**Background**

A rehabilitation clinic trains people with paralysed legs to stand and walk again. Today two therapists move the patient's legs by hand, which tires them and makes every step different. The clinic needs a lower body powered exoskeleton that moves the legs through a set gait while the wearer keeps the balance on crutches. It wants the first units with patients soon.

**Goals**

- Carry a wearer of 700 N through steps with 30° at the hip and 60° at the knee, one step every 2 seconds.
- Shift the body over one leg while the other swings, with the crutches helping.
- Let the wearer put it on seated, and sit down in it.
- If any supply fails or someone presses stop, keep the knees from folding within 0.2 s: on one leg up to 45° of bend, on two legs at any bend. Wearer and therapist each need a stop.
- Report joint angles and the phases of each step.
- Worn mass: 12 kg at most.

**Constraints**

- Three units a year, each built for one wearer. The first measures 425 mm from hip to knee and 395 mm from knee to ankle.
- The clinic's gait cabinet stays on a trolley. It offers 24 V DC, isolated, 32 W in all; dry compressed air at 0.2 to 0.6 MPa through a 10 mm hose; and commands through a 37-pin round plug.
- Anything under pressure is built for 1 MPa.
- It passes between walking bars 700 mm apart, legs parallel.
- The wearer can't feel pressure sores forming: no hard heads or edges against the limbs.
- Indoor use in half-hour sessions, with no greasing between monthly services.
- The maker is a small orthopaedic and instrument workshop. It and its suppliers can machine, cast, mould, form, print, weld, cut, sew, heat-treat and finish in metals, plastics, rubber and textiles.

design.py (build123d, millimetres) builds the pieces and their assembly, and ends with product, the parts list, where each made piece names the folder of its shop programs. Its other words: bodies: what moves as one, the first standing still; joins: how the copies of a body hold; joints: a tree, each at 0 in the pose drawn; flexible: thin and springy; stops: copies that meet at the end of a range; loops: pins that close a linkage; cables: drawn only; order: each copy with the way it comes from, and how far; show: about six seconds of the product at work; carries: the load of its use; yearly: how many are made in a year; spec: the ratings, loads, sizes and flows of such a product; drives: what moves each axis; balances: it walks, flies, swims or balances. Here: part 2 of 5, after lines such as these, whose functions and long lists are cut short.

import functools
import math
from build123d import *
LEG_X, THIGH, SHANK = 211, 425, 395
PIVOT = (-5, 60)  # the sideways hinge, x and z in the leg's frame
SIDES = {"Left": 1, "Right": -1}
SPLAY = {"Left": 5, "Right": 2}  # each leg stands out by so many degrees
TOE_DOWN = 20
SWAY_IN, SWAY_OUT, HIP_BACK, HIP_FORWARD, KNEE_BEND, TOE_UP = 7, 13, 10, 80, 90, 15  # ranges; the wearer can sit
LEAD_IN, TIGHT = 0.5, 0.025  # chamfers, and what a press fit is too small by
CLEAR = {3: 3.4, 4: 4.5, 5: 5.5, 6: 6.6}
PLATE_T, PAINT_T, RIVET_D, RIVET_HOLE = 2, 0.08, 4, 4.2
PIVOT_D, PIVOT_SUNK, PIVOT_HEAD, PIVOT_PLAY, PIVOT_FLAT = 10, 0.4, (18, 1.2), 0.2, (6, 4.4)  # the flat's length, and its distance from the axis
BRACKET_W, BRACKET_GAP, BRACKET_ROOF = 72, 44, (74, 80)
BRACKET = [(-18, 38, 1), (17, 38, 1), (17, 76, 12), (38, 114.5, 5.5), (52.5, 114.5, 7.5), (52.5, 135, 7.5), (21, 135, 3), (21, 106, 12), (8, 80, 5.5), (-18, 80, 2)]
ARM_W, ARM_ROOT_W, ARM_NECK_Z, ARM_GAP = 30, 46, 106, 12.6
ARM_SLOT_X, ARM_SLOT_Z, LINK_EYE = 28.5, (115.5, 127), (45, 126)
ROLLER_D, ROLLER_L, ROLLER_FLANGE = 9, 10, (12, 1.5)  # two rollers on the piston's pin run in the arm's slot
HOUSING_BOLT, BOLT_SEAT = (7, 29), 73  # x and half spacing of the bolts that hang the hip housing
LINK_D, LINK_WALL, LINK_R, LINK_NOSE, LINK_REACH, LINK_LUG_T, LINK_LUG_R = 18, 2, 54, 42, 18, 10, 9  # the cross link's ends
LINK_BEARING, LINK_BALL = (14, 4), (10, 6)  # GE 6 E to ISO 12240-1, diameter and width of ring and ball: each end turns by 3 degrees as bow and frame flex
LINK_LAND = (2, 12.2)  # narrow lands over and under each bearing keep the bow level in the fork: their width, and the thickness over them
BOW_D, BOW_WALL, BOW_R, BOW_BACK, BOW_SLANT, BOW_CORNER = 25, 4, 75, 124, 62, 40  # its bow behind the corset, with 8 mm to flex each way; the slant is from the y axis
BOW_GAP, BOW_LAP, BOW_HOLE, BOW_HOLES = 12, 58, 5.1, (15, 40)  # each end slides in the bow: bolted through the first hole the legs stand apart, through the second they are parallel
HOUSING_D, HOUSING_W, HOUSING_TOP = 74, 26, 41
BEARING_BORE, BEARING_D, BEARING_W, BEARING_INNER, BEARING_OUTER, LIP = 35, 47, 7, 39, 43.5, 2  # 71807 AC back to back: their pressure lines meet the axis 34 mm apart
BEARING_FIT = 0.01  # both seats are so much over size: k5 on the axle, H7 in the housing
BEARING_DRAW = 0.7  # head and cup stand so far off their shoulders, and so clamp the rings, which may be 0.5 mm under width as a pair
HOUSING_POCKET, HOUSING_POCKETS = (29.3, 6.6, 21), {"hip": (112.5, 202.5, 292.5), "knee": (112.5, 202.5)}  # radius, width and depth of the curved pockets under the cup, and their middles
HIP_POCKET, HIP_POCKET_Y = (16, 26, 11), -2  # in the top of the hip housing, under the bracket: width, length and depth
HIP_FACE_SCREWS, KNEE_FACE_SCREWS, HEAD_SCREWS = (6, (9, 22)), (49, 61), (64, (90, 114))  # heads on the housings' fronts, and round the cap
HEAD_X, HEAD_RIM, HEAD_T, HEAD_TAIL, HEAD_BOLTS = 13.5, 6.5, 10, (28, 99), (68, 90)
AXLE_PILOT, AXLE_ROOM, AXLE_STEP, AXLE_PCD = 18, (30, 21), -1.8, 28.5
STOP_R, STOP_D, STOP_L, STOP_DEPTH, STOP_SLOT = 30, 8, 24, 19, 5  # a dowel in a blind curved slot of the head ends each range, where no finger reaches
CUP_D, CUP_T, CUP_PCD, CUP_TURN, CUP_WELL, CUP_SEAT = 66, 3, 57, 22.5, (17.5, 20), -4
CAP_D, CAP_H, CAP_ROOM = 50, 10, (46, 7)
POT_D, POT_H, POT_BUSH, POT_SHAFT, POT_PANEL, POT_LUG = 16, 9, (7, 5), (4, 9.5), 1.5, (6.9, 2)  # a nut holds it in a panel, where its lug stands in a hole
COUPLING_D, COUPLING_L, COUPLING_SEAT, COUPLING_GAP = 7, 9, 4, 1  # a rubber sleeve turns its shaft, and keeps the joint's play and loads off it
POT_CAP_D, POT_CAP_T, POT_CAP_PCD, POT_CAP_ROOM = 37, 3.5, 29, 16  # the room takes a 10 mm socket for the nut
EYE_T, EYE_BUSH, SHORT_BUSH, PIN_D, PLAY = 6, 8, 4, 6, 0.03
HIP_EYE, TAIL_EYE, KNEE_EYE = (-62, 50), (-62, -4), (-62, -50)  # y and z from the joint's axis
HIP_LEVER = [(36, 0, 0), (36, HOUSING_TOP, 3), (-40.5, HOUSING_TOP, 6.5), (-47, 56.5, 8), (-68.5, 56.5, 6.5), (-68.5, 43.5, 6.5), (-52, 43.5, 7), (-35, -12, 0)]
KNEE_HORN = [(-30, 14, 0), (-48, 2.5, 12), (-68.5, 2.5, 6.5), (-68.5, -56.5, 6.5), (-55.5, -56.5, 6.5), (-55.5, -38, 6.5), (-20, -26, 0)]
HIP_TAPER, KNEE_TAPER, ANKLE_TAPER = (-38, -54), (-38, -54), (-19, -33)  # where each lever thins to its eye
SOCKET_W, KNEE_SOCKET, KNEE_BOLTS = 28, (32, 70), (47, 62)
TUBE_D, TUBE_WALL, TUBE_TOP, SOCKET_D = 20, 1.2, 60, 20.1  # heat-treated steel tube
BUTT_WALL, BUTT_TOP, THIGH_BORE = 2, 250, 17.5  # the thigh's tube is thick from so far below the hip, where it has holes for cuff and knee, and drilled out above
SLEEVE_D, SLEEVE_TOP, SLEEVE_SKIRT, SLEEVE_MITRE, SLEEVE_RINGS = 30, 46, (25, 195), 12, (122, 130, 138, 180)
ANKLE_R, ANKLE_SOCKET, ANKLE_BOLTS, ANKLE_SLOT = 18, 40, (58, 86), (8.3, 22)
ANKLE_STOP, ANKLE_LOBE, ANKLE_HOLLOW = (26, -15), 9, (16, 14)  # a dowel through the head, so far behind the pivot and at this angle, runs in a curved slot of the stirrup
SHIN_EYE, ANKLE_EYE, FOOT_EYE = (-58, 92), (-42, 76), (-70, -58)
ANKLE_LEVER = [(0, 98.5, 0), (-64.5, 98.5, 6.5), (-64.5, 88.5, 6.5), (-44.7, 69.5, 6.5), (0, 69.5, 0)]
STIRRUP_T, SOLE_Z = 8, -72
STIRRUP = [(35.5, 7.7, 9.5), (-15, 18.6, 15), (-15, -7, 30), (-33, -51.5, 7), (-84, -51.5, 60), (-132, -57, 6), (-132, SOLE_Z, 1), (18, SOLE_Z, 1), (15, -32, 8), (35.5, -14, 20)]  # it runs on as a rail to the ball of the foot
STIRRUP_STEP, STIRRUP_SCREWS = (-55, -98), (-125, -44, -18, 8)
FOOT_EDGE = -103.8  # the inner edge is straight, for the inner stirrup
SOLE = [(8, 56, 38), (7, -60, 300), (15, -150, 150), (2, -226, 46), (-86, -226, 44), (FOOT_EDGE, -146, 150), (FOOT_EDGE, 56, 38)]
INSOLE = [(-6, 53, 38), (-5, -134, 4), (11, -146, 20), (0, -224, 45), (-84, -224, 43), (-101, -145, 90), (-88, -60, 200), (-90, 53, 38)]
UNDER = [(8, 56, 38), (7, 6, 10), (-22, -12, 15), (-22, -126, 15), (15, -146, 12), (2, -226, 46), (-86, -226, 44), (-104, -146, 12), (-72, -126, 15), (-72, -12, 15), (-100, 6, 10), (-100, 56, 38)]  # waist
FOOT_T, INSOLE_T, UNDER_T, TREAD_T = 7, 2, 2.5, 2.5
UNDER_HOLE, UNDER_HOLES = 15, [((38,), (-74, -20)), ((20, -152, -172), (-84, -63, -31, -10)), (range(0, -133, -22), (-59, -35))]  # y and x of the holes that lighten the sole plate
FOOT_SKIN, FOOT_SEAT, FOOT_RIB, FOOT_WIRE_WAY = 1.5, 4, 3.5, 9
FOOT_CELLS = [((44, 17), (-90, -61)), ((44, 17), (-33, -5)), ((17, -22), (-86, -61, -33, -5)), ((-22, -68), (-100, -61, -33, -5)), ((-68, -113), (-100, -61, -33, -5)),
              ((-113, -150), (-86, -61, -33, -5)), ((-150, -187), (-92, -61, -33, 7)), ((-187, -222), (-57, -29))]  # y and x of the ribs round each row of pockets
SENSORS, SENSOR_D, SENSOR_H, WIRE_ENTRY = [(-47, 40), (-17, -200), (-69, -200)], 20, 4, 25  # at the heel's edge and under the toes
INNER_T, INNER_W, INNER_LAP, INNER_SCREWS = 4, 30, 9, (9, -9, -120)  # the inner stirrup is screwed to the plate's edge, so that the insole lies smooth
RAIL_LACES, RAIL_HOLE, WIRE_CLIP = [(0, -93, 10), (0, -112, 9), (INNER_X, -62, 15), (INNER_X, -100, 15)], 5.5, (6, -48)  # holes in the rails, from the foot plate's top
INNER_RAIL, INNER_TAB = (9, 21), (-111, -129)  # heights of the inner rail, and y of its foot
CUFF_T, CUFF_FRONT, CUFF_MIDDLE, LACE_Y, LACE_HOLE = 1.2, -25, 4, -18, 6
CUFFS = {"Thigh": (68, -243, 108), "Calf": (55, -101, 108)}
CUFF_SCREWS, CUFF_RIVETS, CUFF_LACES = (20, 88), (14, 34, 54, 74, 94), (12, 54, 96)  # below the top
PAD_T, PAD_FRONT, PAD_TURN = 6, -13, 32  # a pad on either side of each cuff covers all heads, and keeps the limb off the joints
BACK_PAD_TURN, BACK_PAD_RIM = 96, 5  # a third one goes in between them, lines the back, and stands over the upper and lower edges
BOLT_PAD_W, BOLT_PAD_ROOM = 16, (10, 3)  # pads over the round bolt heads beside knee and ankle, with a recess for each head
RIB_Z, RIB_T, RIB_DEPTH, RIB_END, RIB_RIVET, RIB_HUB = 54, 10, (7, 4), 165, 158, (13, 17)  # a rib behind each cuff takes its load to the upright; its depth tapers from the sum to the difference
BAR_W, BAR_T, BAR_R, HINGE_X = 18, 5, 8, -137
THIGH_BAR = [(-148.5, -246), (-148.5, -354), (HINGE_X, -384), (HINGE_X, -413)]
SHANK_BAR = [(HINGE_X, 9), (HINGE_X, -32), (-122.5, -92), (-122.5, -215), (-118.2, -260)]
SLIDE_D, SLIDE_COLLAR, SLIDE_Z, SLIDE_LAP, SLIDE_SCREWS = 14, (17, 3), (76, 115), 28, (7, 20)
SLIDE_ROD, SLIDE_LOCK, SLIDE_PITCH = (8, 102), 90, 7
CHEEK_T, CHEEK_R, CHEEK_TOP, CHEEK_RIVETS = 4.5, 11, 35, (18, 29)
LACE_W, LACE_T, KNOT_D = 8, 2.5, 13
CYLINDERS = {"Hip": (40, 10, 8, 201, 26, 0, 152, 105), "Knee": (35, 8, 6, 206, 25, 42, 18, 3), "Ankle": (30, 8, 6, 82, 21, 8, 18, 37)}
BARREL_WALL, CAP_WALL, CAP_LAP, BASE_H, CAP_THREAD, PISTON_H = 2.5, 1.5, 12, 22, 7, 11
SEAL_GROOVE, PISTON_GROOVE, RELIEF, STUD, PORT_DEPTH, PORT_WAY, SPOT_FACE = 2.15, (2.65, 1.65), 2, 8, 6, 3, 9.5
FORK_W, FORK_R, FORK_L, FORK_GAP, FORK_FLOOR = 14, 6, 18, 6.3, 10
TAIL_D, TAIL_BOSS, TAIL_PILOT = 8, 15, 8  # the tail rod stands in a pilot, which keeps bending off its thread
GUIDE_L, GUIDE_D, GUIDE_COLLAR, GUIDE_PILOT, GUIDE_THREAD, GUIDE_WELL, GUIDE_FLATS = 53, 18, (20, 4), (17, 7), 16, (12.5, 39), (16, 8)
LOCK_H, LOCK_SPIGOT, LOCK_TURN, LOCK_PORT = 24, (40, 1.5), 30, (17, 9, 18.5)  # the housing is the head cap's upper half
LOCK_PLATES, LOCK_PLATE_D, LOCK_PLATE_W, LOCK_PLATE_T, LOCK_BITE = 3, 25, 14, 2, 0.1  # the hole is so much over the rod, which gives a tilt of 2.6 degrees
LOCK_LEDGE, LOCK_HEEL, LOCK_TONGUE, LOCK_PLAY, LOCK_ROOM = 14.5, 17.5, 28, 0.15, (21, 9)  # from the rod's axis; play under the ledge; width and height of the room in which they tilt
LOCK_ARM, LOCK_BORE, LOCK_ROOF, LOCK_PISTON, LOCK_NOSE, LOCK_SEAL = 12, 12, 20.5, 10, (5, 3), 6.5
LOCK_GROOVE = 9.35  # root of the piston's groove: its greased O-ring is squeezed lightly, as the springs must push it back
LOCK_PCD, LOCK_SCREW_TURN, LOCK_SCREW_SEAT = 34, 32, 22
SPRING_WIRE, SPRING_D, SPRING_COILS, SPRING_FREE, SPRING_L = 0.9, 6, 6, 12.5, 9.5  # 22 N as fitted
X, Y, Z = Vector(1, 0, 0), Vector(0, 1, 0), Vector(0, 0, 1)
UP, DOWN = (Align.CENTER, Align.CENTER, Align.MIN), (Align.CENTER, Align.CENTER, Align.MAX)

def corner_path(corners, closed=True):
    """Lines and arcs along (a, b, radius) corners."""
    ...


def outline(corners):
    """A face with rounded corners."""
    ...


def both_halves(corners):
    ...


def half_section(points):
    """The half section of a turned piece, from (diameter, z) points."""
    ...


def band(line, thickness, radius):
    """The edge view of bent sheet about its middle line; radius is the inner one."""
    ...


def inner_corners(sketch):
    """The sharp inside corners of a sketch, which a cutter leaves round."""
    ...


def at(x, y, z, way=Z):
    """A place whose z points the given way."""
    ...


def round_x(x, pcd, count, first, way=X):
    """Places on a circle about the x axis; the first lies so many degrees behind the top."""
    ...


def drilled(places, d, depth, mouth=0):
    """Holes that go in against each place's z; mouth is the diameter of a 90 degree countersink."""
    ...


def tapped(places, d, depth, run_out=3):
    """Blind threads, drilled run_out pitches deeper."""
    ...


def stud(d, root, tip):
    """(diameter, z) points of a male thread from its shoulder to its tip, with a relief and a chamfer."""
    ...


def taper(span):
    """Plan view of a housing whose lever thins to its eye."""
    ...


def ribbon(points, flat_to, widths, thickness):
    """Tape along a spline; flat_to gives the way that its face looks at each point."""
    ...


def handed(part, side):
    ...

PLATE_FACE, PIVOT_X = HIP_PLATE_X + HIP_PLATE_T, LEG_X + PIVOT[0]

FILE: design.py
def make_hip_bracket(side):
    """The cap over the pivot's head is screwed to its back; the right one is fitted turned round."""
    low, high = BRACKET_ROOF
    with BuildPart() as bracket:
        with BuildSketch(Plane.XZ):
            add(outline(BRACKET))
            with Locations((ARM_SLOT_X, sum(ARM_SLOT_Z) / 2)):
                SlotCenterToCenter(ARM_SLOT_Z[1] - ARM_SLOT_Z[0], ROLLER_D + 0.1, rotation=90, mode=Mode.SUBTRACT)
            with Locations(LINK_EYE):
                Circle(PIN_D / 2, mode=Mode.SUBTRACT)
            with Locations(PIVOT):
                Circle(PIVOT_D / 2 + 1, mode=Mode.SUBTRACT)
        extrude(amount=BRACKET_W / 2, both=True)
        with BuildSketch(Plane.YZ):
            add(outline(both_halves([(BRACKET_GAP / 2, low), (BRACKET_GAP / 2, 0), (BRACKET_W, 0), (BRACKET_W, high), (ARM_ROOT_W / 2, high), (ARM_W / 2, ARM_NECK_Z), (ARM_W / 2, 140),
                                     (ARM_GAP / 2, 140), (ARM_GAP / 2, ARM_NECK_Z)])))
        extrude(amount=60, both=True, mode=Mode.INTERSECT)
        with Locations((0, 0, HOUSING_TOP)):
            Box(HOUSING_W + 0.1, 2 * BRACKET_W, 10, align=DOWN, mode=Mode.SUBTRACT)  # locates the hip housing
        bolts = [at(HOUSING_BOLT[0], hand * HOUSING_BOLT[1], high + 10) for hand in (-1, 1)]
        add(drilled(bolts, CLEAR[6], 60) + drilled(bolts, 11, high + 10 - BOLT_SEAT), mode=Mode.SUBTRACT)
        add(tapped([at(PIVOT[0], SIDES[side] * BRACKET_W / 2, PIVOT[1] + hand * POT_CAP_PCD / 2, Y * SIDES[side]) for hand in (-1, 1)], 3, 7.5), mode=Mode.SUBTRACT)
    return bracket.part


def leg_frame(side):
    """A leg's frame in the corset's, as drawn for the left side."""
    return Pos(PIVOT_X, 0, PIVOT[1]) * Rot(0, -SPLAY[side], 0) * Pos(-PIVOT[0], 0, -PIVOT[1])


LINK_PINS = [(leg_frame(side) * Pos(LINK_EYE[0], 0, LINK_EYE[1])).position for side in SPLAY]
LINK_PINS[1] = Vector(-LINK_PINS[1].X, 0, LINK_PINS[1].Z)
LINK_HALF = (LINK_PINS[0] - LINK_PINS[1]).length / 2 + LINK_REACH


SLANT = Vector(-math.sin(math.radians(BOW_SLANT)), math.cos(math.radians(BOW_SLANT)))  # from the left end toward the middle
BOW_MOUTH = Vector(LINK_HALF, BOW_CORNER) + SLANT * (LINK_R * math.tan(math.radians(BOW_SLANT / 2)) + BOW_GAP)
BOW_KNEE = Vector(LINK_HALF, BOW_CORNER) + SLANT * ((BOW_BACK - BOW_CORNER) / SLANT.Y)
BOW_SHIFT = round((LINK_HALF - LINK_REACH - LEG_X - LINK_EYE[0]) / SLANT.X, 1)  # what each end is drawn out by for parallel legs


def bent_tube(corners, d, wall):
    path = corner_path(corners, False)
    with BuildPart(mode=Mode.PRIVATE) as tube:
        with BuildSketch(Plane(path @ 0, z_dir=path % 0)):
            Circle(d / 2)
            Circle(d / 2 - wall, mode=Mode.SUBTRACT)
        sweep(path=path)
    return tube.part


def make_cross_link():
    """The bow; with its ends it gives 6 mm under a flat cylinder's full force."""
    with BuildPart() as link:
        add(bent_tube(both_halves([(BOW_MOUTH.X, BOW_MOUTH.Y, 0), (BOW_KNEE.X, BOW_KNEE.Y, BOW_R)]), BOW_D, BOW_WALL))
        for hand in (-1, 1):
            mouth, way = Vector(hand * BOW_MOUTH.X, BOW_MOUTH.Y), Vector(hand * SLANT.X, SLANT.Y)
            add(drilled([at(*mouth, -way)], LINK_D + 0.1, BOW_LAP + 2), mode=Mode.SUBTRACT)
            add(drilled([Pos(mouth + way * along + Z * BOW_D / 2) for along in BOW_HOLES], BOW_HOLE, BOW_D), mode=Mode.SUBTRACT)
    return link.part


def make_link_end():
    """It is turned over for the right side."""
    tip = BOW_MOUTH + SLANT * BOW_LAP
    with BuildPart() as end:
        add(bent_tube([(LINK_HALF, -LINK_NOSE, 0), (LINK_HALF, BOW_CORNER, LINK_R), (tip.X, tip.Y, 0)], LINK_D, LINK_WALL))
        add(drilled([Pos(BOW_MOUTH + SLANT * along + Z * LINK_D / 2) for along in (BOW_HOLES[0], BOW_HOLES[1] + BOW_SHIFT)], BOW_HOLE, LINK_D), mode=Mode.SUBTRACT)
    return end.part


def make_link_lug():
    with BuildPart() as lug:
        with BuildSketch() as view:
            Circle(LINK_LUG_R)
            with Locations((LINK_REACH, 0)):
                Circle(LINK_D / 2 + 3)
            add(outline([(0, -LINK_LUG_R), (LINK_REACH, -LINK_LUG_R), (LINK_REACH, LINK_LUG_R), (0, LINK_LUG_R)]))
            fillet(inner_corners(view.sketch_local), 3.5)
            with Locations((LINK_REACH, 0)):
                Circle(LINK_D / 2 + 0.05, mode=Mode.SUBTRACT)
        extrude(amount=LINK_LUG_T / 2, both=True)
        with BuildSketch():
            Circle(LINK_LUG_R)
            Rectangle(LINK_LAND[0], 3 * LINK_LUG_R, mode=Mode.INTERSECT)
        extrude(amount=LINK_LAND[1] / 2, both=True)
        Cylinder((LINK_BEARING[0] - TIGHT) / 2, LINK_LAND[1], mode=Mode.SUBTRACT)
    return lug.part


PIVOT_TOP = PIVOT_PLAY + PIVOT_HEAD[1]
POT_STAND = PIVOT_TOP + COUPLING_GAP + POT_SHAFT[1]  # from the joint's face to the potentiometer's


def make_pivot(width):
    """Pin of the sideways hinge and of the ankle. Its head is captive under the cap, and a set screw stands on its flat. Origin: on the joint's face."""
    d, end = PIVOT_D - PLAY, PIVOT_SUNK - width
    with BuildPart() as pin:
        revolve(half_section([(0, end), (d - 1, end), (d, end + LEAD_IN), (d, PIVOT_PLAY), (PIVOT_HEAD[0], PIVOT_PLAY), (PIVOT_HEAD[0], PIVOT_TOP), (0, PIVOT_TOP)]))
        add(drilled([Pos(0, 0, PIVOT_TOP)], COUPLING_D + 0.1, COUPLING_SEAT), mode=Mode.SUBTRACT)
        with Locations((PIVOT_FLAT[1] + 1, 0, -width / 2)):
            Box(2, PIVOT_D, PIVOT_FLAT[0], mode=Mode.SUBTRACT)
    return pin.part


def make_pin(grip):
    """Headed pin with a groove for an E-clip DIN 6799 size 4."""
    d = PIN_D - PLAY
    with BuildPart() as pin:
        revolve(half_section([(0, 1.8), (7.5, 1.8), (9.5, 0.8), (9.5, 0), (d, 0), (d, -grip - 0.1), (4, -grip - 0.1), (4, -grip - 0.85), (d, -grip - 0.85), (d, -grip - 1.8), (d - 1, -grip - 2.3), (0, -grip - 2.3)]))
    return pin.part


def make_pot_cap():
    """Holds the pivot in; the potentiometer lies guarded in its well."""
    (well, barrel), web, top = CUP_WELL, POT_STAND - POT_PANEL, POT_STAND + POT_H
    with BuildPart() as cap:
        revolve(half_section([(PIVOT_HEAD[0] + 1, 0), (POT_CAP_D, 0), (POT_CAP_D, POT_CAP_T), (barrel, POT_CAP_T), (barrel, top), (well, top), (well, POT_STAND), (POT_BUSH[0] + 0.2, POT_STAND),
                              (POT_BUSH[0] + 0.2, web), (POT_CAP_ROOM, web), (POT_CAP_ROOM, PIVOT_TOP + 0.4), (PIVOT_HEAD[0] + 1, PIVOT_TOP + 0.4)]))
        add(drilled([Pos(0, hand * POT_CAP_PCD / 2, POT_CAP_T) for hand in (-1, 1)], CLEAR[3], POT_CAP_T, 6.8), mode=Mode.SUBTRACT)
        add(drilled([Pos(POT_LUG[0], 0, POT_STAND)], POT_LUG[1], POT_PANEL + 1), mode=Mode.SUBTRACT)
    return cap.part


# ================================================================ hip and knee
HALF = HOUSING_W / 2
STOP_SPAN = HIP_BACK + HIP_FORWARD  # the knee has the same
HIP_STOP, KNEE_STOP = STOP_SPAN / 2 - HIP_BACK, -STOP_SPAN / 2


CUP_FACE = -HALF - BEARING_DRAW
CUP_SCREWS = round_x(-HALF, CUP_PCD, 4, 45 + CUP_TURN, -X)
LEVER_WAY = (Vector(0, *HIP_LEVER[-2][:2]) - Vector(0, *HIP_LEVER[-1][:2])).normalized()
HIP_FACE = [at(*(Vector(hand * HIP_FACE_SCREWS[0], *HIP_LEVER[-1][:2]) + LEVER_WAY * along), X.cross(LEVER_WAY)) for hand in (-1, 1) for along in HIP_FACE_SCREWS[1]]
HEAD_FACE = [round_x(HEAD_X + HEAD_RIM, HEAD_SCREWS[0], 1, hand * angle)[0] for angle in HEAD_SCREWS[1] for hand in (-1, 1)]


def curved_slot(radius, middle, span, width):
    """A slot about the origin; angles are from the sketch's x axis."""
    return SlotArc(Edge.make_circle(radius, start_angle=middle - span / 2, end_angle=middle + span / 2), width, mode=Mode.PRIVATE)


def bearing_seat(joint, stop):
    """What is cut from each hip and knee housing: the seat and pockets from the inner side, the cup's threads and the stop dowel's hole."""
    d, (radius, width, depth) = BEARING_D + BEARING_FIT, HOUSING_POCKET
    seat = Solid.revolve(half_section([(0, 0), (BEARING_D + 1, 0), (d, -LEAD_IN), (d, LIP - HOUSING_W), (BEARING_OUTER, LIP - HOUSING_W), (BEARING_OUTER, -HOUSING_W), (0, -HOUSING_W)]), 360, Axis.Z)
    with BuildSketch(mode=Mode.PRIVATE) as pockets:
        add([curved_slot(radius, 90 - middle, 60, width) for middle in HOUSING_POCKETS[joint]])
    return [at(-HALF, 0, 0, -X) * seat, *[Solid.extrude(Plane.YZ.offset(-HALF) * face, X * depth) for face in pockets.sketch.faces()], *tapped(CUP_SCREWS, 3, 8.5),
            *drilled(round_x(HALF, 2 * STOP_R, 1, stop), STOP_D - TIGHT, STOP_DEPTH)]


def make_hip_housing(side):
    with BuildPart() as housing:
        with BuildSketch(Plane.YZ) as view:
            Circle(HOUSING_D / 2)
            add(outline(HIP_LEVER))
            fillet(inner_corners(view.sketch_local), 8)
            with Locations(HIP_EYE):
                Circle(EYE_BUSH / 2, mode=Mode.SUBTRACT)
        extrude(amount=HALF, both=True)
        extrude(taper(HIP_TAPER), amount=100, both=True, mode=Mode.INTERSECT)
        add(bearing_seat("hip", HIP_STOP), mode=Mode.SUBTRACT)
        add(tapped([at(HOUSING_BOLT[0], hand * HOUSING_BOLT[1], HOUSING_TOP) for hand in (-1, 1)], 6, 15), mode=Mode.SUBTRACT)
        add(tapped(HIP_FACE, 3, 7), mode=Mode.SUBTRACT)
        with BuildSketch(Plane((0, HIP_POCKET_Y, HOUSING_TOP))):
            RectangleRounded(*HIP_POCKET[:2], 4.5)
        extrude(amount=-HIP_POCKET[2], mode=Mode.SUBTRACT)
    return handed(housing.part, side)


def make_knee_housing(side):
    with BuildPart() as housing:
        with BuildSketch(Plane.YZ) as view:
            Circle(HOUSING_D / 2)
            add(outline(KNEE_HORN))
            add(outline(both_halves([(SOCKET_W / 2, 0), (SOCKET_W / 2, KNEE_SOCKET[1], 1)])))
            fillet(inner_corners(view.sketch_local), 6.5)
            with Locations(TAIL_EYE, KNEE_EYE):
                Circle(EYE_BUSH / 2, mode=Mode.SUBTRACT)
        extrude(amount=HALF, both=True)
        extrude(taper(KNEE_TAPER), amount=100, both=True, mode=Mode.INTERSECT)
        add(bearing_seat("knee", KNEE_STOP), mode=Mode.SUBTRACT)
        add(drilled([at(0, 0, KNEE_SOCKET[1])], SOCKET_D, KNEE_SOCKET[1] - KNEE_SOCKET[0], SOCKET_D + 1), mode=Mode.SUBTRACT)
        add(drilled([at(HALF, 0, z, X) for z in KNEE_BOLTS], CLEAR[5], HOUSING_W), mode=Mode.SUBTRACT)  # on the neutral axis of the upright's bending
        add(drilled([at(0, -SOCKET_W / 2, z, -Y) for z in KNEE_FACE_SCREWS], 4, SOCKET_W / 2), mode=Mode.SUBTRACT)  # their screws take up the upright's play
    return handed(housing.part, side)


def make_joint_head():
    """The turning half of hip and knee."""
    tail = outline(both_halves([(CAP_D / 2 - 0.4, 0), (HEAD_TAIL[0] / 2, -HEAD_TAIL[1], 8)]))
    with BuildPart() as head:
        with BuildSketch(Plane.YZ.offset(HEAD_X)) as view:
            Circle(HOUSING_D / 2)
            add(tail)
            fillet(inner_corners(view.sketch_local), 10)
        extrude(amount=HEAD_RIM)
        with BuildSketch(Plane.YZ.offset(HEAD_X)):
            add(curved_slot(STOP_R, 90, STOP_SPAN, STOP_D + 0.2))
        extrude(amount=STOP_SLOT, mode=Mode.SUBTRACT)
        with BuildSketch(Plane.YZ.offset(HEAD_X)):
            Circle(CAP_D / 2)
            add(tail)
        extrude(amount=HEAD_T)
        with BuildSketch(Plane.YZ.offset(HEAD_X)):
            Circle(BEARING_INNER / 2)
        extrude(amount=HALF - LIP - HEAD_X)
        add(drilled([at(HALF - LIP, 0, 0, -X)], AXLE_PILOT, 15, AXLE_PILOT + 1), mode=Mode.SUBTRACT)
        add(drilled(round_x(HEAD_X + HEAD_T, AXLE_PCD, 4, 45), CLEAR[4], 15), mode=Mode.SUBTRACT)
        add(drilled([at(HEAD_X + HEAD_T, 0, -z, X) for z in HEAD_BOLTS], 5, HEAD_T), mode=Mode.SUBTRACT)  # M5
        add(drilled(HEAD_FACE, 3, HEAD_RIM), mode=Mode.SUBTRACT)
    return head.part


AXLE_FLOOR = CUP_SEAT + POT_SHAFT[1] + COUPLING_GAP


def make_axle():
    inner, shoulder, tip, pilot = LIP - HALF, HALF - LIP - BEARING_DRAW, HEAD_X + HEAD_T - 0.2, AXLE_PILOT - 0.03
    seat, (wide, narrow) = BEARING_BORE + BEARING_FIT, AXLE_ROOM
    with BuildPart() as axle:
        revolve(half_section([(wide, inner - 1.5), (BEARING_INNER - 0.5, inner - 1.5), (BEARING_INNER - 0.5, inner), (seat, inner), (seat, shoulder - LEAD_IN), (BEARING_BORE - 1, shoulder),
                              (pilot, shoulder), (pilot, tip - LEAD_IN), (pilot - 1, tip), (0, tip), (0, AXLE_FLOOR), (narrow, AXLE_FLOOR), (narrow, AXLE_STEP), (wide, AXLE_STEP)]))
        add(drilled([at(0, 0, AXLE_FLOOR, -Z)], COUPLING_D + 0.1, COUPLING_SEAT), mode=Mode.SUBTRACT)
        add(tapped([Pos(0, 0, tip)], 4, 7.5) + tapped([Rot(0, 0, 45 + 90 * k) * Pos(AXLE_PCD / 2, 0, shoulder) for k in range(4)], 4, 8), mode=Mode.SUBTRACT)
    return axle.part


SPACER_L = HOUSING_W - 2 * LIP - 2 * BEARING_W


def make_bearing_spacer(outer):
    """The two are of one length, so that the matched bearings get their preload when the rings are clamped."""
    bore, d = (BEARING_OUTER, BEARING_D - 0.1) if outer else (BEARING_BORE + 0.2, BEARING_INNER)
    with BuildPart() as spacer:
        revolve(half_section([(bore, 0), (d, 0), (d, SPACER_L), (bore, SPACER_L)]))
    return spacer.part


def make_bearing_cup():
    """Holds the bearings in, and carries the potentiometer inside the axle. z is the leg's x."""
    back, ring, top = CUP_FACE - CUP_T, LIP - HALF, CUP_SEAT + POT_PANEL
    with BuildPart() as cup:
        revolve(half_section([(34, back), (CUP_D, back), (CUP_D, CUP_FACE), (BEARING_D - 0.1, CUP_FACE), (BEARING_D - 0.1, ring), (BEARING_OUTER, ring), (BEARING_OUTER, CUP_FACE), (CUP_WELL[1], CUP_FACE),
                              (CUP_WELL[1], top), (POT_BUSH[0] + 0.2, top), (POT_BUSH[0] + 0.2, CUP_SEAT), (CUP_WELL[0], CUP_SEAT), (CUP_WELL[0], back + 1), (34, back + 1)]))
        add(drilled([Rot(0, 0, 45 + 90 * k) * at(CUP_PCD / 2, 0, back, -Z) for k in range(4)], CLEAR[3], CUP_T, 6.8), mode=Mode.SUBTRACT)
        add(drilled([Pos(POT_LUG[0], 0, top)], POT_LUG[1], POT_PANEL), mode=Mode.SUBTRACT)
    return cup.part


def make_joint_cap():
    with BuildPart() as cap:
        revolve(Plane.XZ * outline([(CAP_ROOM[0] / 2, 0), (CAP_D / 2, 0), (CAP_D / 2, CAP_H - 1.2, 1.5), (CAP_D / 2 - 14, CAP_H, 40), (CLEAR[4] / 2, CAP_H), (CLEAR[4] / 2, CAP_ROOM[1]), (CAP_ROOM[0] / 2, CAP_ROOM[1])]))
    return cap.part


def sleeve_section(thigh):
    top, end, skirt = -SLEEVE_TOP, -HEAD_TAIL[1], -SLEEVE_SKIRT[1]
    rings = [(SLEEVE_SKIRT[0] - sunk, -z - along) for z in SLEEVE_RINGS for sunk, along in ((0, 0), (1.2, 0), (1.2, 2), (0, 2))]
    tail = [(SLEEVE_SKIRT[0], end - 8), *rings, (SLEEVE_SKIRT[0], skirt), (SOCKET_D + 1, skirt), (SOCKET_D, skirt + LEAD_IN)] if thigh else [(SOCKET_D + 1, end), (SOCKET_D, end + LEAD_IN)]
    return half_section([(SOCKET_D, -TUBE_TOP), (24, -TUBE_TOP), (24, top), (SLEEVE_D, top), (SLEEVE_D, end), *tail])


def make_sleeve(thigh):
    """Takes the top of an upright, and is bolted to the joint head with it. The bolts' heads are sunk on the wearer's side."""
    top, skirt = -SLEEVE_TOP, -SLEEVE_SKIRT[1]
    with BuildPart() as sleeve:
        revolve(sleeve_section(thigh))
        with BuildSketch(Plane.XZ):
            add(outline([(-HEAD_X, skirt), (HEAD_X, skirt), (HEAD_X, top), (-HEAD_X, top - SLEEVE_MITRE * thigh)]))
        extrude(amount=SLEEVE_D, both=True, mode=Mode.INTERSECT)
        add(drilled([at(-HEAD_X, 0, -z, -X) for z in HEAD_BOLTS], CLEAR[5], SLEEVE_D, 11.3), mode=Mode.SUBTRACT)
    return sleeve.part


def upright_end(limb):
    return KNEE_SOCKET[0] - THIGH if limb == "Thigh" else ANKLE_SOCKET - SHANK


def upright_wall(limb):
    return BUTT_WALL if limb == "Thigh" else TUBE_WALL


def make_upright(limb):
    """It is cut to the wearer's leg. All its holes lie across the leg, where only the sideways drive bends it."""
    top, lower = CUFFS[limb][1], [z - THIGH for z in KNEE_BOLTS] if limb == "Thigh" else [z - SHANK for z in ANKLE_BOLTS]
    with BuildPart() as tube:
        with BuildSketch(Plane.XY.offset(-TUBE_TOP)):
            Circle(TUBE_D / 2)
            Circle(TUBE_D / 2 - upright_wall(limb), mode=Mode.SUBTRACT)
        extrude(amount=upright_end(limb) + TUBE_TOP)
        if limb == "Thigh":
            revolve(half_section([(0, -TUBE_TOP), (THIGH_BORE, -TUBE_TOP), (THIGH_BORE, -BUTT_TOP), (0, -BUTT_TOP - 0.3 * THIGH_BORE)]), mode=Mode.SUBTRACT)  # it ends in the drill's cone
        for heights, d in (([-z for z in HEAD_BOLTS] + [top - RIB_Z] + lower, 5), ([top - z for z in CUFF_SCREWS], 4)):
            add(drilled([at(TUBE_D / 2, 0, z, X) for z in heights], CLEAR[d], TUBE_D), mode=Mode.SUBTRACT)
    return tube.part


# ================================================================ cuffs, inner bars, laces
def cuff_line(limb):
    radius = CUFFS[limb][0] - CUFF_T / 2
    return both_halves([(radius, CUFF_FRONT), (radius, CUFF_MIDDLE + radius)])


def rib_rivet(limb):
    """On the outside of the cuff, from its middle."""
    way = Rot(0, 0, RIB_RIVET) * Pos(1, 0, 0)
    return at(*(Y * CUFF_MIDDLE + way.position * CUFFS[limb][0]), way.position)


def make_cuff_rib(limb):
    """Hooks round the upright, and bears the cuff's back. Origin: on the upright's axis."""
    radius, (mean, taper_off) = CUFFS[limb][0], RIB_DEPTH
    middle = Pos(-TUBE_D / 2 - radius, CUFF_MIDDLE)
    with BuildPart() as rib:
        with BuildSketch() as plan:
            with Locations(middle * Pos(taper_off, 0)):
                Circle(radius + mean)
            add(middle * outline([(0, 0), (200, 0), (200, 200), tuple((Rot(0, 0, RIB_END) * Pos(200, 0)).position)[:2]]), mode=Mode.INTERSECT)
            add(outline([(-7, -RIB_HUB[0], 1), (RIB_HUB[1], -RIB_HUB[0], 11), (RIB_HUB[1], RIB_HUB[0], 11), (-TUBE_D / 2, RIB_HUB[0]), (-TUBE_D / 2, CUFF_MIDDLE), (-7, CUFF_MIDDLE)]))
            with Locations(middle):
                Circle(radius, mode=Mode.SUBTRACT)
            add(outline([(0, -6), (0, 6), (-12, 6), (-12, -6)]), mode=Mode.SUBTRACT)
            Circle(SOCKET_D / 2, mode=Mode.SUBTRACT)
            fillet([v for v in inner_corners(plan.sketch_local) if v.Y > RIB_HUB[0] - 1], 4)
        extrude(amount=RIB_T / 2, both=True)
        add(drilled([at(RIB_HUB[1], 0, 0, X)], 5, RIB_HUB[1]), mode=Mode.SUBTRACT)
        add(drilled([Pos(-TUBE_D / 2 - radius, 0) * rib_rivet(limb) * Pos(0, 0, mean)], RIVET_HOLE, mean + 1), mode=Mode.SUBTRACT)
    return rib.part

def make_cuff(limb):
    """Origin: its middle. It is turned over for the right leg."""
    radius, _, height = CUFFS[limb]
    with BuildPart() as cuff:
        extrude(band(cuff_line(limb), CUFF_T, radius - CUFF_T), amount=height / 2, both=True)
        with BuildSketch(Plane.YZ):
            add(outline([(CUFF_FRONT, height / 2, 5), (CUFF_FRONT, -height / 2, 5), (100, -height / 2), (100, height / 2)]))
        extrude(amount=100, both=True, mode=Mode.INTERSECT)
        add(drilled([at(100, LACE_Y, height / 2 - z, X) for z in CUFF_LACES], LACE_HOLE, 200), mode=Mode.SUBTRACT)
        add(drilled([at(radius, 0, height / 2 - z, X) for z in CUFF_SCREWS], CLEAR[4], 5) + drilled([at(-radius, 0, height / 2 - z, -X) for z in CUFF_RIVETS], RIVET_HOLE, 5), mode=Mode.SUBTRACT)
        add(drilled([at(radius, 0, height / 2 - RIB_Z, X)], CLEAR[5], 5) + drilled([rib_rivet(limb) * Pos(0, 0, 1)], RIVET_HOLE, 5), mode=Mode.SUBTRACT)
    return cuff.part


def pad_line(limb):
    radius = CUFFS[limb][0] - CUFF_T - PAD_T / 2
    reach = radius * math.tan(math.radians(PAD_TURN / 2))
    corner = Vector(radius, CUFF_MIDDLE + reach)
    return [(radius, PAD_FRONT), tuple(corner)[:2], tuple(corner + Y.rotate(Axis.Z, PAD_TURN) * reach)[:2]]


def make_cuff_pad(limb):
    """Origin: the cuff's middle. It is turned over for the other side."""
    radius, _, height = CUFFS[limb]
    with BuildPart() as pad:
        extrude(band(pad_line(limb), PAD_T, radius - CUFF_T - PAD_T), amount=height / 2, both=True)
    return pad.part


def make_back_pad(limb):
    """Origin: the cuff's middle."""
    radius, half = CUFFS[limb][0] - CUFF_T - PAD_T / 2, math.radians(BACK_PAD_TURN / 2)
    x, y = radius * math.sin(half), CUFF_MIDDLE + radius * math.cos(half)
    with BuildPart() as pad:
        extrude(band([(x, y), (0, CUFF_MIDDLE + radius / math.cos(half)), (-x, y)], PAD_T, radius - PAD_T / 2), amount=CUFFS[limb][2] / 2 + BACK_PAD_RIM, both=True)
    return pad.part


def make_bolt_pad(bolts):
    """Lies over the heads of two socket bolts. Origin: midway between them, on the face under the heads."""
    with BuildPart() as pad:
        with BuildSketch():
            SlotCenterToCenter(bolts[1] - bolts[0], BOLT_PAD_W, rotation=90)
        extrude(amount=PAD_T)
        add(drilled([at(0, hand * (bolts[1] - bolts[0]) / 2, 0, -Z) for hand in (-1, 1)], *BOLT_PAD_ROOM), mode=Mode.SUBTRACT)
    return pad.part


# The telescopic part's frame, from the knee: its origin is where its axis meets the top of the ankle's fork.
SLIDE_WAY = (Vector(SHANK_BAR[-2][0], 0, SHANK_BAR[-2][1]) - Vector(SHANK_BAR[-1][0], 0, SHANK_BAR[-1][1])).normalized()
SLIDE_FOOT = Vector(SHANK_BAR[-1][0], 0, SHANK_BAR[-1][1]) + SLIDE_WAY * ((FORK_L - SHANK - SHANK_BAR[-1][1]) / SLIDE_WAY.Z)
SLIDE = at(*SLIDE_FOOT, SLIDE_WAY)
SLIDE_SEAT = round((SHANK_BAR[-1][1] - SLIDE_FOOT.Z) / SLIDE_WAY.Z, 2)  # the flat bar's end


def make_inner_bar(limb):
    line, top = (THIGH_BAR, CUFFS[limb][1]) if limb == "Thigh" else (SHANK_BAR, CUFFS[limb][1])
    foot = [(BAR_W / 2, line[-1][1], 1)] if limb == "Thigh" else [(BAR_W / 2, line[-2][1]), (SLIDE_D / 2 - 0.5, line[-1][1] + SLIDE_LAP), (SLIDE_D / 2 - 0.5, line[-1][1] - 5)]
    with BuildPart() as bar:
        extrude(Plane.XZ * band(line, BAR_T, BAR_R), amount=BAR_W / 2, both=True)
        with BuildSketch(Plane.YZ):
            add(outline(both_halves([(BAR_W / 2, line[0][1], BAR_W / 2), *foot])))
            with Locations(*[(0, top - z) for z in CUFF_RIVETS], *[(0, z - THIGH) for z in CHEEK_RIVETS if limb == "Thigh"]):
                Circle(RIVET_HOLE / 2, mode=Mode.SUBTRACT)
            if limb == "Calf":
                Circle(PIN_D / 2, mode=Mode.SUBTRACT)
        extrude(amount=-200, mode=Mode.INTERSECT)
        if limb == "Calf":
            add(drilled([SLIDE * at(-BAR_T / 2, 0, SLIDE_SEAT + z, -X) for z in SLIDE_SCREWS], CLEAR[4], BAR_T), mode=Mode.SUBTRACT)
    return bar.part


def slide_section():
    (low, high), (collar, tall) = SLIDE_Z, SLIDE_COLLAR
    top, bore = SLIDE_SEAT + SLIDE_LAP, SLIDE_ROD[0] + 0.1
    return half_section([(0, high - tall), (bore, high - tall), (bore, low + LEAD_IN), (bore + 1, low), (SLIDE_D - 1, low), (SLIDE_D, low + LEAD_IN), (SLIDE_D, high - tall), (collar, high - tall), (collar, high),
                         (SLIDE_D, high), (SLIDE_D, top - LEAD_IN), (SLIDE_D - 1, top), (0, top)])


def make_inner_sleeve():
    """The flat bar is screwed to its upper end, and the rod slides in its lower one."""
    with BuildPart() as sleeve:
        revolve(slide_section())
        with Locations((BAR_T / 2, 0, SLIDE_SEAT)):
            Box(SLIDE_D, 2 * SLIDE_D, 2 * SLIDE_LAP, align=(Align.MAX, Align.CENTER, Align.MIN), mode=Mode.SUBTRACT)
        add(drilled([at(BAR_T / 2, 0, SLIDE_SEAT + z, -X) for z in SLIDE_SCREWS], 4, SLIDE_D), mode=Mode.SUBTRACT)
        add(drilled([at(-SLIDE_D / 2, 0, SLIDE_LOCK, -X)], CLEAR[3], SLIDE_D / 2) + drilled([at(SLIDE_D / 2, 0, SLIDE_LOCK, X)], 3, SLIDE_D / 2), mode=Mode.SUBTRACT)
    return sleeve.part


def make_inner_rod():
    """The lock screw goes through one of its three holes; its thread in the fork gives the fine setting."""
    d, length = SLIDE_ROD
    with BuildPart() as rod:
        revolve(half_section([(0, 1 - STUD), *stud(6, RELIEF + 1, 1 - STUD)[::-1], (d - 0.6, RELIEF + 1), (d, RELIEF + 1.3), (d, length - LEAD_IN), (d - 1, length), (0, length)]))
        add(drilled([at(d / 2, 0, SLIDE_LOCK + k * SLIDE_PITCH, X) for k in (-1, 0, 1)], CLEAR[3], d), mode=Mode.SUBTRACT)
    return rod.part


def make_hinge_cheek():
    """Two of them, riveted to the thigh's inner bar, are the fork of the inner knee hinge."""
    with BuildPart() as cheek:
        with BuildSketch():
            add(outline(both_halves([(CHEEK_R + 0.8, -CHEEK_R, CHEEK_R - 1), (BAR_W / 2 - 1, CHEEK_TOP, 5)])))
            Circle(PIN_D / 2, mode=Mode.SUBTRACT)
            with Locations(*[(0, z) for z in CHEEK_RIVETS]):
                Circle(RIVET_HOLE / 2, mode=Mode.SUBTRACT)
        extrude(amount=CHEEK_T)
        with Locations((0, CHEEK_R + 1 - 20, 0)):
            Box(40, 40, 0.15, align=UP, mode=Mode.SUBTRACT)  # play for the shank's bar
    return cheek.part


def tape(points, flat_to=-Y, width=LACE_W, first=None, last=None):
    widths = [first or width] + [width] * (len(points) - 2) + [last or width]
    return ribbon(points, [flat_to] * len(points), widths, LACE_T)


def make_cuff_laces(limb):
    """Cotton tapes, knotted outside the cuff's holes and tied in front."""
    radius, knots = CUFFS[limb][0], {"Thigh": [(0, -46, -52), (3, -44, -78), (-2, -42, -100)], "Calf": [(10, -44, -18), (8, -44, -52), (5, -42, -90)]}[limb]
    hanging = {"Thigh": [[(-4, -52, -85), (-8, -54, -120), (-12, -52, -160)], [(-22, -50, -78), (-46, -50, -100), (-36, -52, -118), (-14, -50, -106)], [(20, -50, -92), (34, -52, -125), (40, -50, -142)],
                         [(8, -56, -100), (9, -56, -122), (12, -54, -132)]],
               "Calf": [[(-4, -54, -40), (-6, -56, -110), (-2, -52, -215)], [(17, -55, -50), (19, -56, -120), (22, -52, -170)], [(3, -62, -60), (6, -64, -140), (9, -58, -225)], [(-10, -52, -10), (-30, -48, -12), (-38, -46, -34)]]}[limb]
    strands = []
    for z, (x, y, height) in zip(CUFF_LACES, knots):
        strands.append(Pos(x, y, height) * Solid.make_sphere(KNOT_D / 2))
        for hand in (-1, 1):
            hole = hand * radius
            strands.append(ribbon([(hole + hand * 4, LACE_Y, -z), (hole - hand * 3, LACE_Y, -z), (hole - hand * 11, LACE_Y - 3, -z - 3), ((hole + x) / 2, (LACE_Y + y) / 2 - 4, (height - z) / 2 - 2), (x + hand, y, height)],
                                  [-Y] * 5, [5, 5, 6, LACE_W, 6], LACE_T))
            strands.append(Pos(hole + hand * 4.2, LACE_Y, -z) * Solid.make_sphere(4.5))
    strands.append(tape([Vector(knot) + Y * 1.5 for knot in knots], width=5))
    for k, points in enumerate(hanging):
        strands.append(tape([Vector(knots[k > 0 and limb == "Thigh"]) - Y * (1 + 0.6 * k), *points], Vector(0.3 * (-1) ** k, -1, 0.1), LACE_W + 2, 5))
    with BuildPart() as laces:
        add(strands)
    return laces.part


def make_foot_laces(side):
    """Knotted outside the rails, and tied over the instep. Origin: on the foot plate, under the ankle."""
    knot, strands = Vector(-46, -104, 26), []
    for hole in map(Vector, RAIL_LACES):
        inward, half = (X, INNER_T / 2) if hole.X < knot.X else (-X, STIRRUP_T / 2)
        midway = (hole + knot) / 2 + Z * 4
        strands.append(ribbon([hole - inward * (half + 4), hole, hole + inward * (half + 2), hole + inward * (half + 9) + Z * 3, midway, knot - inward * 4], [Z] * 6, [4.5, 4.5, 4.5, 8, 13, 7], LACE_T))
        strands.append(Pos(hole - inward * (half + 4.2)) * Rot(0, 0, 90) * Solid.make_sphere(4.5))
    for k, points in enumerate(([(-36, -145, 19), (-38, -195, 8), (-52, -240, 7)], [(-22, -130, 27), (2, -160, 14), (16, -188, 6)], [(-28, -90, 31), (-8, -104, 28), (-14, -122, 26), (-30, -116, 29)],
                                [(-62, -126, 27), (-74, -152, 15), (-58, -160, 12), (-50, -136, 19)])):
        strands.append(tape([knot + Z * (1 + 0.6 * k), *points], Z, LACE_W + 3, 5))
    with BuildPart() as laces:
        for strand in (Pos(knot) * Solid.make_sphere(KNOT_D / 2 + 2), *strands):
            add(strand)
    return handed(laces.part, side)


# ================================================================ ankle and foot
def swung(eye, angle):
    a = math.radians(angle)
    return eye[0] * math.cos(a) - eye[1] * math.sin(a), eye[0] * math.sin(a) + eye[1] * math.cos(a)


ANKLE_DOWEL = swung((ANKLE_STOP[0], 0), ANKLE_STOP[1])


def make_ankle_head():
    with BuildPart() as head:
        with BuildSketch(Plane.YZ) as view:
            Circle(ANKLE_R)
            add(outline(both_halves([(SOCKET_W / 2, 0), (SOCKET_W / 2, ANKLE_LEVER[0][1])])))
            add(outline(ANKLE_LEVER))
            SlotCenterPoint((ANKLE_DOWEL[0] / 2, ANKLE_DOWEL[1] / 2), ANKLE_DOWEL, 2 * ANKLE_LOBE)
            fillet(inner_corners(view.sketch_local), 6.5)
            Circle(PIVOT_D / 2 + 1, mode=Mode.SUBTRACT)
            with Locations(ANKLE_DOWEL):
                Circle((STOP_D - TIGHT) / 2, mode=Mode.SUBTRACT)
            with Locations(SHIN_EYE, ANKLE_EYE):
                Circle(EYE_BUSH / 2, mode=Mode.SUBTRACT)
            with Locations(*[(0, z) for z in ANKLE_BOLTS]):
                Circle(CLEAR[5] / 2, mode=Mode.SUBTRACT)
            with Locations(*[(hand * POT_CAP_PCD / 2, 0) for hand in (-1, 1)]):
                Circle(3 / 2, mode=Mode.SUBTRACT)
        extrude(amount=HALF, both=True)
        extrude(taper(ANKLE_TAPER), amount=120, both=True, mode=Mode.INTERSECT)
        with Locations((0, 0, ANKLE_SLOT[1])):
            Box(ANKLE_SLOT[0], 80, 50, align=DOWN, mode=Mode.SUBTRACT)
        add(drilled([at(0, 0, ANKLE_LEVER[0][1])], SOCKET_D, ANKLE_LEVER[0][1] - ANKLE_SOCKET, SOCKET_D + 1), mode=Mode.SUBTRACT)
        add(drilled([at(0, 0, ANKLE_SOCKET)], *ANKLE_HOLLOW), mode=Mode.SUBTRACT)
    return head.part


def make_outer_stirrup():
    """The ends of its curved slot stop the ankle both ways, before the piston bottoms or the fork fouls."""
    span, (step, rail) = TOE_DOWN + TOE_UP, STIRRUP_STEP
    middle = ANKLE_STOP[1] + (TOE_UP - TOE_DOWN) / 2
    with BuildPart() as stirrup:
        with BuildSketch(Plane.YZ):
            add(outline(STIRRUP))
            Circle(PIVOT_D / 2, mode=Mode.SUBTRACT)
            add(curved_slot(ANKLE_STOP[0], middle, span, STOP_D + 0.2), mode=Mode.SUBTRACT)
            with Locations(FOOT_EYE):
                Circle(EYE_BUSH / 2, mode=Mode.SUBTRACT)
            with Locations(*[(y, SOLE_Z + z) for x, y, z in RAIL_LACES if x == 0]):
                Circle(RAIL_HOLE / 2, mode=Mode.SUBTRACT)
            with Locations(WIRE_CLIP):
                Circle(4 / 2, mode=Mode.SUBTRACT)
        extrude(amount=STIRRUP_T / 2, both=True)
        with Locations(*[(hand * (EYE_T / 2 + 1), (step + rail) / 2, FOOT_EYE[1]) for hand in (-1, 1)]):
            Box(2, step - rail, 60, mode=Mode.SUBTRACT)  # room for the cylinder's fork
        add(tapped([at(0, y, SOLE_Z, -Z) for y in STIRRUP_SCREWS], 4, 10.2), mode=Mode.SUBTRACT)
        add(drilled([at(0, STIRRUP[1][0], 0, -Y)], 4, -STIRRUP[1][0]), mode=Mode.SUBTRACT)  # set screw for the pivot
    return stirrup.part


def make_inner_stirrup():
    """It runs on as a rail to a second foot. Drawn flat: its x is the leg's y, and its y the leg's z."""
    half, (low, high), (near, far), foot, top = INNER_W / 2, (SOLE_Z + z for z in INNER_RAIL), INNER_TAB, SOLE_Z - INNER_LAP, FORK_FLOOR - 1
    with BuildPart() as stirrup:
        with BuildSketch():
            add(outline([(8.5, top, 8), (half, high), (half, foot, 3), (-half, foot, 3), (-half, low, 3), (near, low, 3), (near, foot, 3), (far, foot, 3), (far, high, 8), (-half, high, 8), (-8.5, top, 8)]))
            Circle(EYE_BUSH / 2, mode=Mode.SUBTRACT)
            with Locations(*[(y, SOLE_Z + z) for x, y, z in RAIL_LACES if x]):
                Circle(RAIL_HOLE / 2, mode=Mode.SUBTRACT)
            with Locations(*[(y, SOLE_Z - FOOT_T / 2) for y in INNER_SCREWS]):
                Circle(CLEAR[3] / 2, mode=Mode.SUBTRACT)
        extrude(amount=INNER_T / 2, both=True)
    return stirrup.part


WIRE_X = SENSORS[0][0]
FOOT_WIRE_WAYS = [((20, WIRE_ENTRY), (WIRE_X, WIRE_ENTRY)), (SENSORS[0], (WIRE_X, SENSORS[1][1])), SENSORS[1:]]


def make_foot_plate(side):
    """Origin: on its top."""
    with BuildPart() as plate:
        extrude(outline(SOLE), amount=-FOOT_T)
        with BuildSketch(Plane.XY.offset(-FOOT_SKIN)):
            for (back, front), ribs in FOOT_CELLS:
                for left, right in zip(ribs, ribs[1:]):
                    with Locations(((left + right) / 2, (back + front) / 2)):
                        RectangleRounded(right - left - FOOT_RIB, back - front - FOOT_RIB, 4.5)
        extrude(amount=-FOOT_T, mode=Mode.SUBTRACT)
        with BuildSketch(Plane.XY.offset(-FOOT_SEAT)):
            with Locations(*SENSORS):
                Circle(SENSOR_D / 2 + 1)
            for start, end in FOOT_WIRE_WAYS:
                SlotCenterPoint(tuple((Vector(start) + Vector(end)) / 2)[:2], end, FOOT_WIRE_WAY)
        extrude(amount=-FOOT_T, mode=Mode.SUBTRACT)
        add(drilled([at(0, y, -FOOT_T, -Z) for y in STIRRUP_SCREWS], CLEAR[4], FOOT_T, 9) + drilled([Pos(*spot) for spot in SENSORS], 3, FOOT_SEAT), mode=Mode.SUBTRACT)
        add(tapped([at(FOOT_EDGE, y, -FOOT_T / 2, -X) for y in INNER_SCREWS], 3, 9), mode=Mode.SUBTRACT)
    return handed(plate.part, side)


def make_sole(thickness, hole, lightened=False):
    """The plate under the force sensors, and the rubber tread on it. Like the insole they are turned over for the right foot."""
    with BuildPart() as sole:
        with BuildSketch():
            add(outline(UNDER))
            with Locations(*SENSORS):
                Circle(hole / 2, mode=Mode.SUBTRACT)
            if lightened:
                with Locations(*[(x, y) for rows, columns in UNDER_HOLES for y in rows for x in columns]):
                    Circle(UNDER_HOLE / 2, mode=Mode.SUBTRACT)
        extrude(amount=thickness / 2, both=True)
    return sole.part


def make_insole():
    with BuildPart() as insole:
        extrude(outline(INSOLE), amount=INSOLE_T / 2, both=True)
    return insole.part


def make_ankle_pad(inner):
    """The inner one has a hole for the head of its pin."""
    with BuildPart() as pad:
        Cylinder(ANKLE_R - 3 if inner else ANKLE_R + 2, 3, align=UP)
        if inner:
            Cylinder(5, 3, align=UP, mode=Mode.SUBTRACT)
    return pad.part


# ================================================================ leg cylinders
# A cylinder's frame has its origin on the base pin, z along the rod, x outward.
def pins(name, angle=0):
    return {"Hip": (swung((TAIL_EYE[0], TAIL_EYE[1] - THIGH), -angle), HIP_EYE), "Knee": (swung((SHIN_EYE[0], SHIN_EYE[1] - SHANK), angle), KNEE_EYE),
            "Ankle": (swung(FOOT_EYE, TOE_DOWN - angle), ANKLE_EYE)}[name]


def pin_span(name, angle=0):
    return math.dist(*pins(name, angle))


def barrel_length(name):
    _, _, _, length, head, cone, _, _ = CYLINDERS[name]
    return length - cone - head - BASE_H + 2 * CAP_LAP


def make_barrel(name):
    """Drawn cylinder tube. The groove behind each thread holds the cap's O-ring."""
    bore, length = CYLINDERS[name][0], barrel_length(name)
    d = bore + 2 * BARREL_WALL
    end = [(bore, LEAD_IN), (bore + 0.6, 0), (d - 2.4, 0), (d - 1, 0.7), (d - 1, CAP_THREAD), (d - 2.3, CAP_THREAD), (d - 2.3, CAP_THREAD + SEAL_GROOVE), (d, CAP_THREAD + SEAL_GROOVE),
           (d, CAP_LAP), (d - 1, CAP_LAP), (d - 1, CAP_LAP + 1.3), (d, CAP_LAP + 1.3)]
    with BuildPart() as barrel:
        revolve(half_section(end + [(a, length - z) for a, z in reversed(end)]))
    return barrel.part


def cap_mouth(bore, way):
    """(diameter, z) points inside a cap, from its floor at z = 0 to the rim and round it."""
    d = bore + 2 * BARREL_WALL
    return [(a, way * z) for a, z in ((d - 0.8, 0), (d - 0.8, RELIEF), (d - 1, RELIEF), (d - 1, CAP_THREAD - 0.5), (d + 0.1, CAP_THREAD - 0.5), (d + 0.1, CAP_LAP - LEAD_IN), (d + 0.9, CAP_LAP), (d + 2 * CAP_WALL, CAP_LAP))]


def port_place(name, head):
    """Where the fitting seats on a cap, from the cap's floor."""
    bore, _, _, _, height, _, _, _ = CYLINDERS[name]
    if head and name == "Hip":
        return at(bore / 2 - 5, 0, height - CAP_LAP)
    return at(bore / 2 + BARREL_WALL + CAP_WALL - 1, 0, (height - CAP_LAP) / 2 if head else (CAP_LAP - BASE_H) / 2, X)


def port(name, head):
    """An air port M5 with its spot face, and the way from it to the floor of the cap."""
    place, radius = port_place(name, head), CYLINDERS[name][0] / 2 - 5
    if head and name == "Hip":
        return tapped([place], 5, PORT_DEPTH) + drilled([place], PORT_WAY, 20)
    way = drilled([at(radius + 1, 0, 0, -Z if head else Z)], PORT_WAY, abs(place.position.Z))
    return tapped([place], 5, PORT_DEPTH) + way + drilled([place * Pos(0, 0, 2)], SPOT_FACE, 2)


def rod_way(rod, face=0):
    """(diameter, z) points down the rod's way, past the groove for its seal, to the face under it."""
    return [(d, face + z) for d, z in ((rod + 0.2, 2 + SEAL_GROOVE), (rod + 2.4, 2 + SEAL_GROOVE), (rod + 2.4, 2), (rod + 0.2, 2), (rod + 0.2, LEAD_IN), (rod + 1.2, 0))]


LOCK_SCREWS = [Rot(0, 0, turn + hand * LOCK_SCREW_TURN) * Pos(LOCK_PCD / 2, 0) for turn in (0, 180) for hand in (-1, 1)]
LOCK_SPRINGS = [Pos(0, hand * LOCK_ARM) for hand in (-1, 1)]


def make_head_cap(name):
    """The hip's takes the rod guide, and the knee's carries the lock."""
    bore, rod, _, _, height, cone, _, _ = CYLINDERS[name]
    d, top, (spigot, tall), (pilot, deep) = bore + 2 * (BARREL_WALL + CAP_WALL), height - CAP_LAP, LOCK_SPIGOT, GUIDE_PILOT
    nose = top + cone
    crown = {"Hip": [(d, top - LEAD_IN), (d - 1, top), (GUIDE_THREAD, top), (GUIDE_THREAD, deep + 1), (pilot + 0.1, deep + 1), (pilot + 0.1, LEAD_IN), (pilot + 1.1, 0)],
             "Knee": [(d, top - tall), (spigot, top - tall), (spigot, top - 0.3), (spigot - 0.6, top), (rod + 0.2, top), *rod_way(rod)],
             "Ankle": [(d, top), (d - 4, top), (16, nose - 2), (16, nose), (rod + 2, nose), (rod + 2, nose - 8), (rod + 0.2, nose - 8), *rod_way(rod)]}[name]
    with BuildPart() as cap:
        revolve(half_section(cap_mouth(bore, -1) + crown))
        add(port(name, True), mode=Mode.SUBTRACT)
        if name == "Knee":
            add(tapped([Pos(0, 0, top) * place for place in LOCK_SCREWS], 3, 9), mode=Mode.SUBTRACT)
            add(drilled([Pos(0, 0, top) * place for place in LOCK_SPRINGS], SPRING_D + 0.5, SPRING_L), mode=Mode.SUBTRACT)
    return cap.part


GUIDE_TOP = CYLINDERS["Hip"][4] - CAP_LAP
GUIDE_FOOT, GUIDE_BUSH, GUIDE_SEAL = GUIDE_TOP - GUIDE_L, GUIDE_TOP - GUIDE_WELL[1] - 8, (GUIDE_PILOT[1] - SEAL_GROOVE) / 2


def make_rod_guide():
    """It is screwed into the hip's head cap from inside, with thread lock. Origin: on its shoulder."""
    rod, (collar, tall), (pilot, deep), (well, depth), minor = CYLINDERS["Hip"][1], GUIDE_COLLAR, GUIDE_PILOT, GUIDE_WELL, GUIDE_THREAD - 1.4
    with BuildPart() as guide:
        revolve(half_section([(GUIDE_D - 1, GUIDE_FOOT), (GUIDE_D, GUIDE_FOOT + LEAD_IN), (GUIDE_D, -tall), (collar, -tall), (collar, 0), (pilot, 0), (pilot, GUIDE_SEAL), (pilot - 2.3, GUIDE_SEAL),
                              (pilot - 2.3, GUIDE_SEAL + SEAL_GROOVE), (pilot, GUIDE_SEAL + SEAL_GROOVE), (pilot, deep), (minor, deep), (minor, deep + RELIEF), (GUIDE_THREAD, deep + RELIEF),
                              (GUIDE_THREAD, GUIDE_TOP - 0.7), (minor, GUIDE_TOP), (well, GUIDE_TOP), (well, GUIDE_TOP - depth), (rod + 2, GUIDE_TOP - depth), (rod + 2, GUIDE_BUSH), (rod + 1.8, GUIDE_BUSH),
                              (rod + 1.8, GUIDE_BUSH - 0.6), (rod + 0.2, GUIDE_BUSH - 0.6), *rod_way(rod, GUIDE_FOOT)]))
        with Locations(*[(hand * (GUIDE_FLATS[0] / 2 + 1), 0, GUIDE_FOOT) for hand in (-1, 1)]):
            Box(2, GUIDE_D, GUIDE_FLATS[1], align=UP, mode=Mode.SUBTRACT)  # for a spanner
    return guide.part


LOCK_STACK, LOCK_MOUTH = LOCK_PLATES * LOCK_PLATE_T, at(*LOCK_PORT, X)
LOCK_PISTON_AT = Rot(0, 0, LOCK_TURN) * Pos(0, LOCK_ARM)


def lock_room(heel):
    """Plan of the room for the plates, with or without that for their heels under the ledge."""
    half, wide = LOCK_PLATE_W / 2 + 0.3, LOCK_ROOM[0] / 2
    with BuildSketch(mode=Mode.PRIVATE) as room:
        Circle(LOCK_PLATE_D / 2 + 0.8)
        add(outline(both_halves([(wide, -LOCK_LEDGE, 3.2), (wide, 0)])))
        add(outline(both_halves([(half, -LOCK_HEEL - 0.3 if heel else 0, 3.2), (half, LOCK_TONGUE, 3.2)])))
    return Rot(0, 0, LOCK_TURN) * room.face()


def lock_section():
    bore, rod, _, _, _, nose, _, _ = CYLINDERS["Knee"]
    d, (spigot, tall) = bore + 2 * (BARREL_WALL + CAP_WALL), LOCK_SPIGOT
    return half_section([(spigot + 0.05, 0), (spigot + 0.05, 0.2 - tall), (d, 0.2 - tall), (d, LOCK_H), (d - 4, LOCK_H), (22, LOCK_H + 8), (22, LOCK_H + 11), (27, LOCK_H + 11), (27, nose - 1), (25, nose),
                         (rod + 2, nose), (rod + 2, nose - 8), (rod + 0.4, nose - 8), (rod + 0.4, 0)])


def make_lock_housing(side):
    """The cone of the knee cylinder, with the rod's bush. Origin: on the head cap. It is drawn with its port along x, and fitted with the tongues to the back."""
    nose, tall = CYLINDERS["Knee"][5], LOCK_SPIGOT[1]
    screws = [Rot(0, 0, LOCK_TURN) * Pos(0, 0, nose) * place for place in LOCK_SCREWS]
    with BuildPart() as housing:
        revolve(lock_section())
        for heel, height in ((True, LOCK_STACK + LOCK_PLAY), (False, LOCK_ROOM[1])):
            extrude(Pos(0, 0, -tall) * lock_room(heel), amount=tall + height, mode=Mode.SUBTRACT)
        add(drilled([LOCK_PISTON_AT * at(0, 0, LOCK_ROOM[1], -Z)], LOCK_BORE, LOCK_ROOF - LOCK_ROOM[1], LOCK_BORE + 1), mode=Mode.SUBTRACT)
        add(drilled(screws, CLEAR[3], nose) + drilled(screws, 6, nose - LOCK_SCREW_SEAT), mode=Mode.SUBTRACT)
        add(tapped([LOCK_MOUTH], 5, PORT_DEPTH) + drilled([LOCK_MOUTH], 2.5, LOCK_PORT[0] + 2) + drilled([LOCK_MOUTH * Pos(0, 0, 5)], SPOT_FACE, 5), mode=Mode.SUBTRACT)
    return handed(housing.part, side)


def make_lock_plate():
    """Its heel lies under the ledge, and its tongue stands out behind the cylinder."""
    with BuildPart() as plate:
        with BuildSketch() as plan:
            Circle(LOCK_PLATE_D / 2)
            add(outline(both_halves([(LOCK_PLATE_W / 2, -LOCK_HEEL, 3.5), (LOCK_PLATE_W / 2, LOCK_TONGUE, 5)])))
            fillet(inner_corners(plan.sketch_local), 2)
            Circle((CYLINDERS["Knee"][1] + LOCK_BITE) / 2, mode=Mode.SUBTRACT)
        extrude(amount=LOCK_PLATE_T)
    return plate.part


def make_lock_piston():
    (nose, tall), d, root, low, high = LOCK_NOSE, LOCK_BORE - 0.2, LOCK_GROOVE, LOCK_SEAL - SEAL_GROOVE / 2, LOCK_SEAL + SEAL_GROOVE / 2
    with BuildPart() as piston:
        revolve(half_section([(0, 0), (nose - 1, 0), (nose, LEAD_IN), (nose, tall), (d, tall), (d, low), (root, low), (root, high), (d, high), (d, LOCK_PISTON - 0.3), (d - 0.6, LOCK_PISTON), (0, LOCK_PISTON)]))
    return piston.part


TAIL_SEAT = CAP_LAP - BASE_H - TAIL_BOSS + TAIL_PILOT
